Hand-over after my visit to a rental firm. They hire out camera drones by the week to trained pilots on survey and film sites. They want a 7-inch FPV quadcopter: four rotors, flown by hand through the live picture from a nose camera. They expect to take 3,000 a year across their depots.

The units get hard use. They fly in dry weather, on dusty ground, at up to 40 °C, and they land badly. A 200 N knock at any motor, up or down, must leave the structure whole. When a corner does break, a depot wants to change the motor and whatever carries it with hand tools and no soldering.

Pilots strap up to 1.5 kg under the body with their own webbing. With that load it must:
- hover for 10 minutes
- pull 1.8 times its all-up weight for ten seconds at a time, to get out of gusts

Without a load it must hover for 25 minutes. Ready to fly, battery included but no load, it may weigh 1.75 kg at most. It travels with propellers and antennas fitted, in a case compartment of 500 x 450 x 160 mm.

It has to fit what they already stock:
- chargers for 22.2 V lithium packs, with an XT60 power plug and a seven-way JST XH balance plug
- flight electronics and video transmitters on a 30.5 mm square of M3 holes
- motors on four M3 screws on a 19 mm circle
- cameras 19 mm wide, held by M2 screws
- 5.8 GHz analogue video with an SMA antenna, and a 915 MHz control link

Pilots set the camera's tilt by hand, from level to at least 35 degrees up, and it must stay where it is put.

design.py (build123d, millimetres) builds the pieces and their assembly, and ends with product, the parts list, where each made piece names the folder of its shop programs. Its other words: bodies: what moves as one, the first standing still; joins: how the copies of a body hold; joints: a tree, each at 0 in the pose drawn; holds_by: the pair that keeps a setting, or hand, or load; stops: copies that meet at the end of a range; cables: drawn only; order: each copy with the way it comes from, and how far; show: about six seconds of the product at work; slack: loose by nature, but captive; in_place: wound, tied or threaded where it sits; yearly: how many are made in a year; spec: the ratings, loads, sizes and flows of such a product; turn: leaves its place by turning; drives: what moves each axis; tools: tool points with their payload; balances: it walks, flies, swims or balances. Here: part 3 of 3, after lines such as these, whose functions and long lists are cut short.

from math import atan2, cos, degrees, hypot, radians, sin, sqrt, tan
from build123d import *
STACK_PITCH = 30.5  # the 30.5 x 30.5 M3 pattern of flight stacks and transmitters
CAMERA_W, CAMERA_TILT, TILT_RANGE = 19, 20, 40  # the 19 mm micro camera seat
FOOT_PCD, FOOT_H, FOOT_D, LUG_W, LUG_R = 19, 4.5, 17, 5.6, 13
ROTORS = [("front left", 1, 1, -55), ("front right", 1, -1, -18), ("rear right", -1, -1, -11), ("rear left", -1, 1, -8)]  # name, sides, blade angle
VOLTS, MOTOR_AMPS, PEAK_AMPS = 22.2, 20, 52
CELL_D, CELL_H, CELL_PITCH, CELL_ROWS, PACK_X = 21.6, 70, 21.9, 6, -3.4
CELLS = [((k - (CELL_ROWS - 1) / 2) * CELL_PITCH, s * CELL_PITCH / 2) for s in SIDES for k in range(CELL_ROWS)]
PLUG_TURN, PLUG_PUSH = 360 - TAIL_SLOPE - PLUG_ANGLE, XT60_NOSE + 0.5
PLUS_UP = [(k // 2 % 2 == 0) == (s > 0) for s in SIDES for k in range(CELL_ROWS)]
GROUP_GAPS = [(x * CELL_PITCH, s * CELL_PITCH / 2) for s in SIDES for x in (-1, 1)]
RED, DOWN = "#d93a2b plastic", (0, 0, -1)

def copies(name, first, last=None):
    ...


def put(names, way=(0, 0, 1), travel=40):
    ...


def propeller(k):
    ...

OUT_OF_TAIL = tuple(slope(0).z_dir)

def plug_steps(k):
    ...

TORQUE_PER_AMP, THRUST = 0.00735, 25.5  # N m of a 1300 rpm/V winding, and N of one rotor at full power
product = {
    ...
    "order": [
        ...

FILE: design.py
        *[step for k in range(len(ROTORS)) for step in plug_steps(k)],
        {"group": "video", "steps": [{"put": ["Transmitter-1"]}, put("Heat sink-1", travel=10), put("Pigtail plug-1", (-1, 0, 0), 5)]},
        put("@video"), put(copies("Transmitter screw", 1, 4)),
        {"group": "nose", "steps": [
            {"put": ["Camera-1", "Lens glass-1"]}, put("Stop screw-1", (0, 1, 0), 6), put("Stop screw-2", (0, -1, 0), 6),
            put("Camera insert left-1", (0, 1, 0), 10), put("Camera insert right-1", (0, -1, 0), 10),
            put("Camera screw-1", (0, 1, 0), 12), put("Camera screw-2", (0, -1, 0), 12), put("Camera cheek-1", (0, 1, 0), 10), put("Camera cheek-2", (0, -1, 0), 10)]},
        put("@nose"), put(copies("Short screw", 3, 6), DOWN, 10),
        {"group": "roof", "steps": [{"put": ["Top plate-1"]}, put("Slot film-1", DOWN, 5), put("Battery pad-1", travel=5)]}, put("@roof"),
        put([*copies("Plate screw", 1, 6), *copies("Short screw", 1, 2)], travel=15), put(["Antenna plug-1", "Antenna stem-1", "Antenna cap-1"], OUT_OF_TAIL, 15),
        {"group": "pack", "steps": [
            {"put": ["Row divider-1"]}, *[put(f"Cell-{k}", (0, y, 0), CELL_D) for k, (_, y) in enumerate(CELLS, 1)],
            put(copies("Group divider", 1, len(GROUP_GAPS)), travel=CELL_H), {"put": ["Paper band-1"], "in_place": "wound"},
            *[put(f"Cell ring-{k}", (0, 0, 1) if up else DOWN, 5) for k, up in enumerate(PLUS_UP, 1)],
            put([*copies("Long link", 1, 2), "Cross link-1"], DOWN, 5), put([*copies("Long link", 3, 4), *copies("Pole link", 1, 2)]),
            {"put": ["Potting-1"], "in_place": "poured"}, put("Pole cover-1", (-1, 0, 0), 5), put("Pack floor-1", DOWN, 5), put("Pack lid-1", travel=5),
            {"put": ["Shrink film-1"], "in_place": "threaded"}]},  # slid on wide, and shrunk
        put("@pack"), put("Balance plug-1", (0, -1, 0)), put("Power plug-1"),
        put("Buckle-1", (0, -1, 0), 10), put("Buckle-2", (0, 1, 0), 10), {"put": copies("Strap", 1, 2), "in_place": "threaded"},
        put([propeller(k) for k in range(len(ROTORS))], travel=20), put(copies("Propeller nut", 1, 4), travel=15),
    ],
    "show": [
        {"move": {"power plug.turn": PLUG_TURN}, "seconds": 0.9},
        {"move": {"power plug.slide": PLUG_PUSH}, "seconds": 0.3},
        {"move": {"camera tilt": -CAMERA_TILT}, "seconds": 0.6},
        {"move": {"camera tilt": TILT_RANGE - CAMERA_TILT}, "seconds": 0.9},
        {"move": {name: 360 for name, *_ in ROTORS}, "seconds": 1.5},
        {"move": {name: 2520 for name, *_ in ROTORS}, "seconds": 3, "steady": True},
    ],
    "spec": {"grams": 1520, "volts": VOLTS,
             "loads": [{"on": base, "newtons": THRUST, "way": [0, 0, 1]} for base in copies("Motor base", 1, 4)],
             "mates": [["Deck-1", f"holes {STACK_PITCH}"], ["Motor base-1", f"PCD {FOOT_PCD}"]]},
}
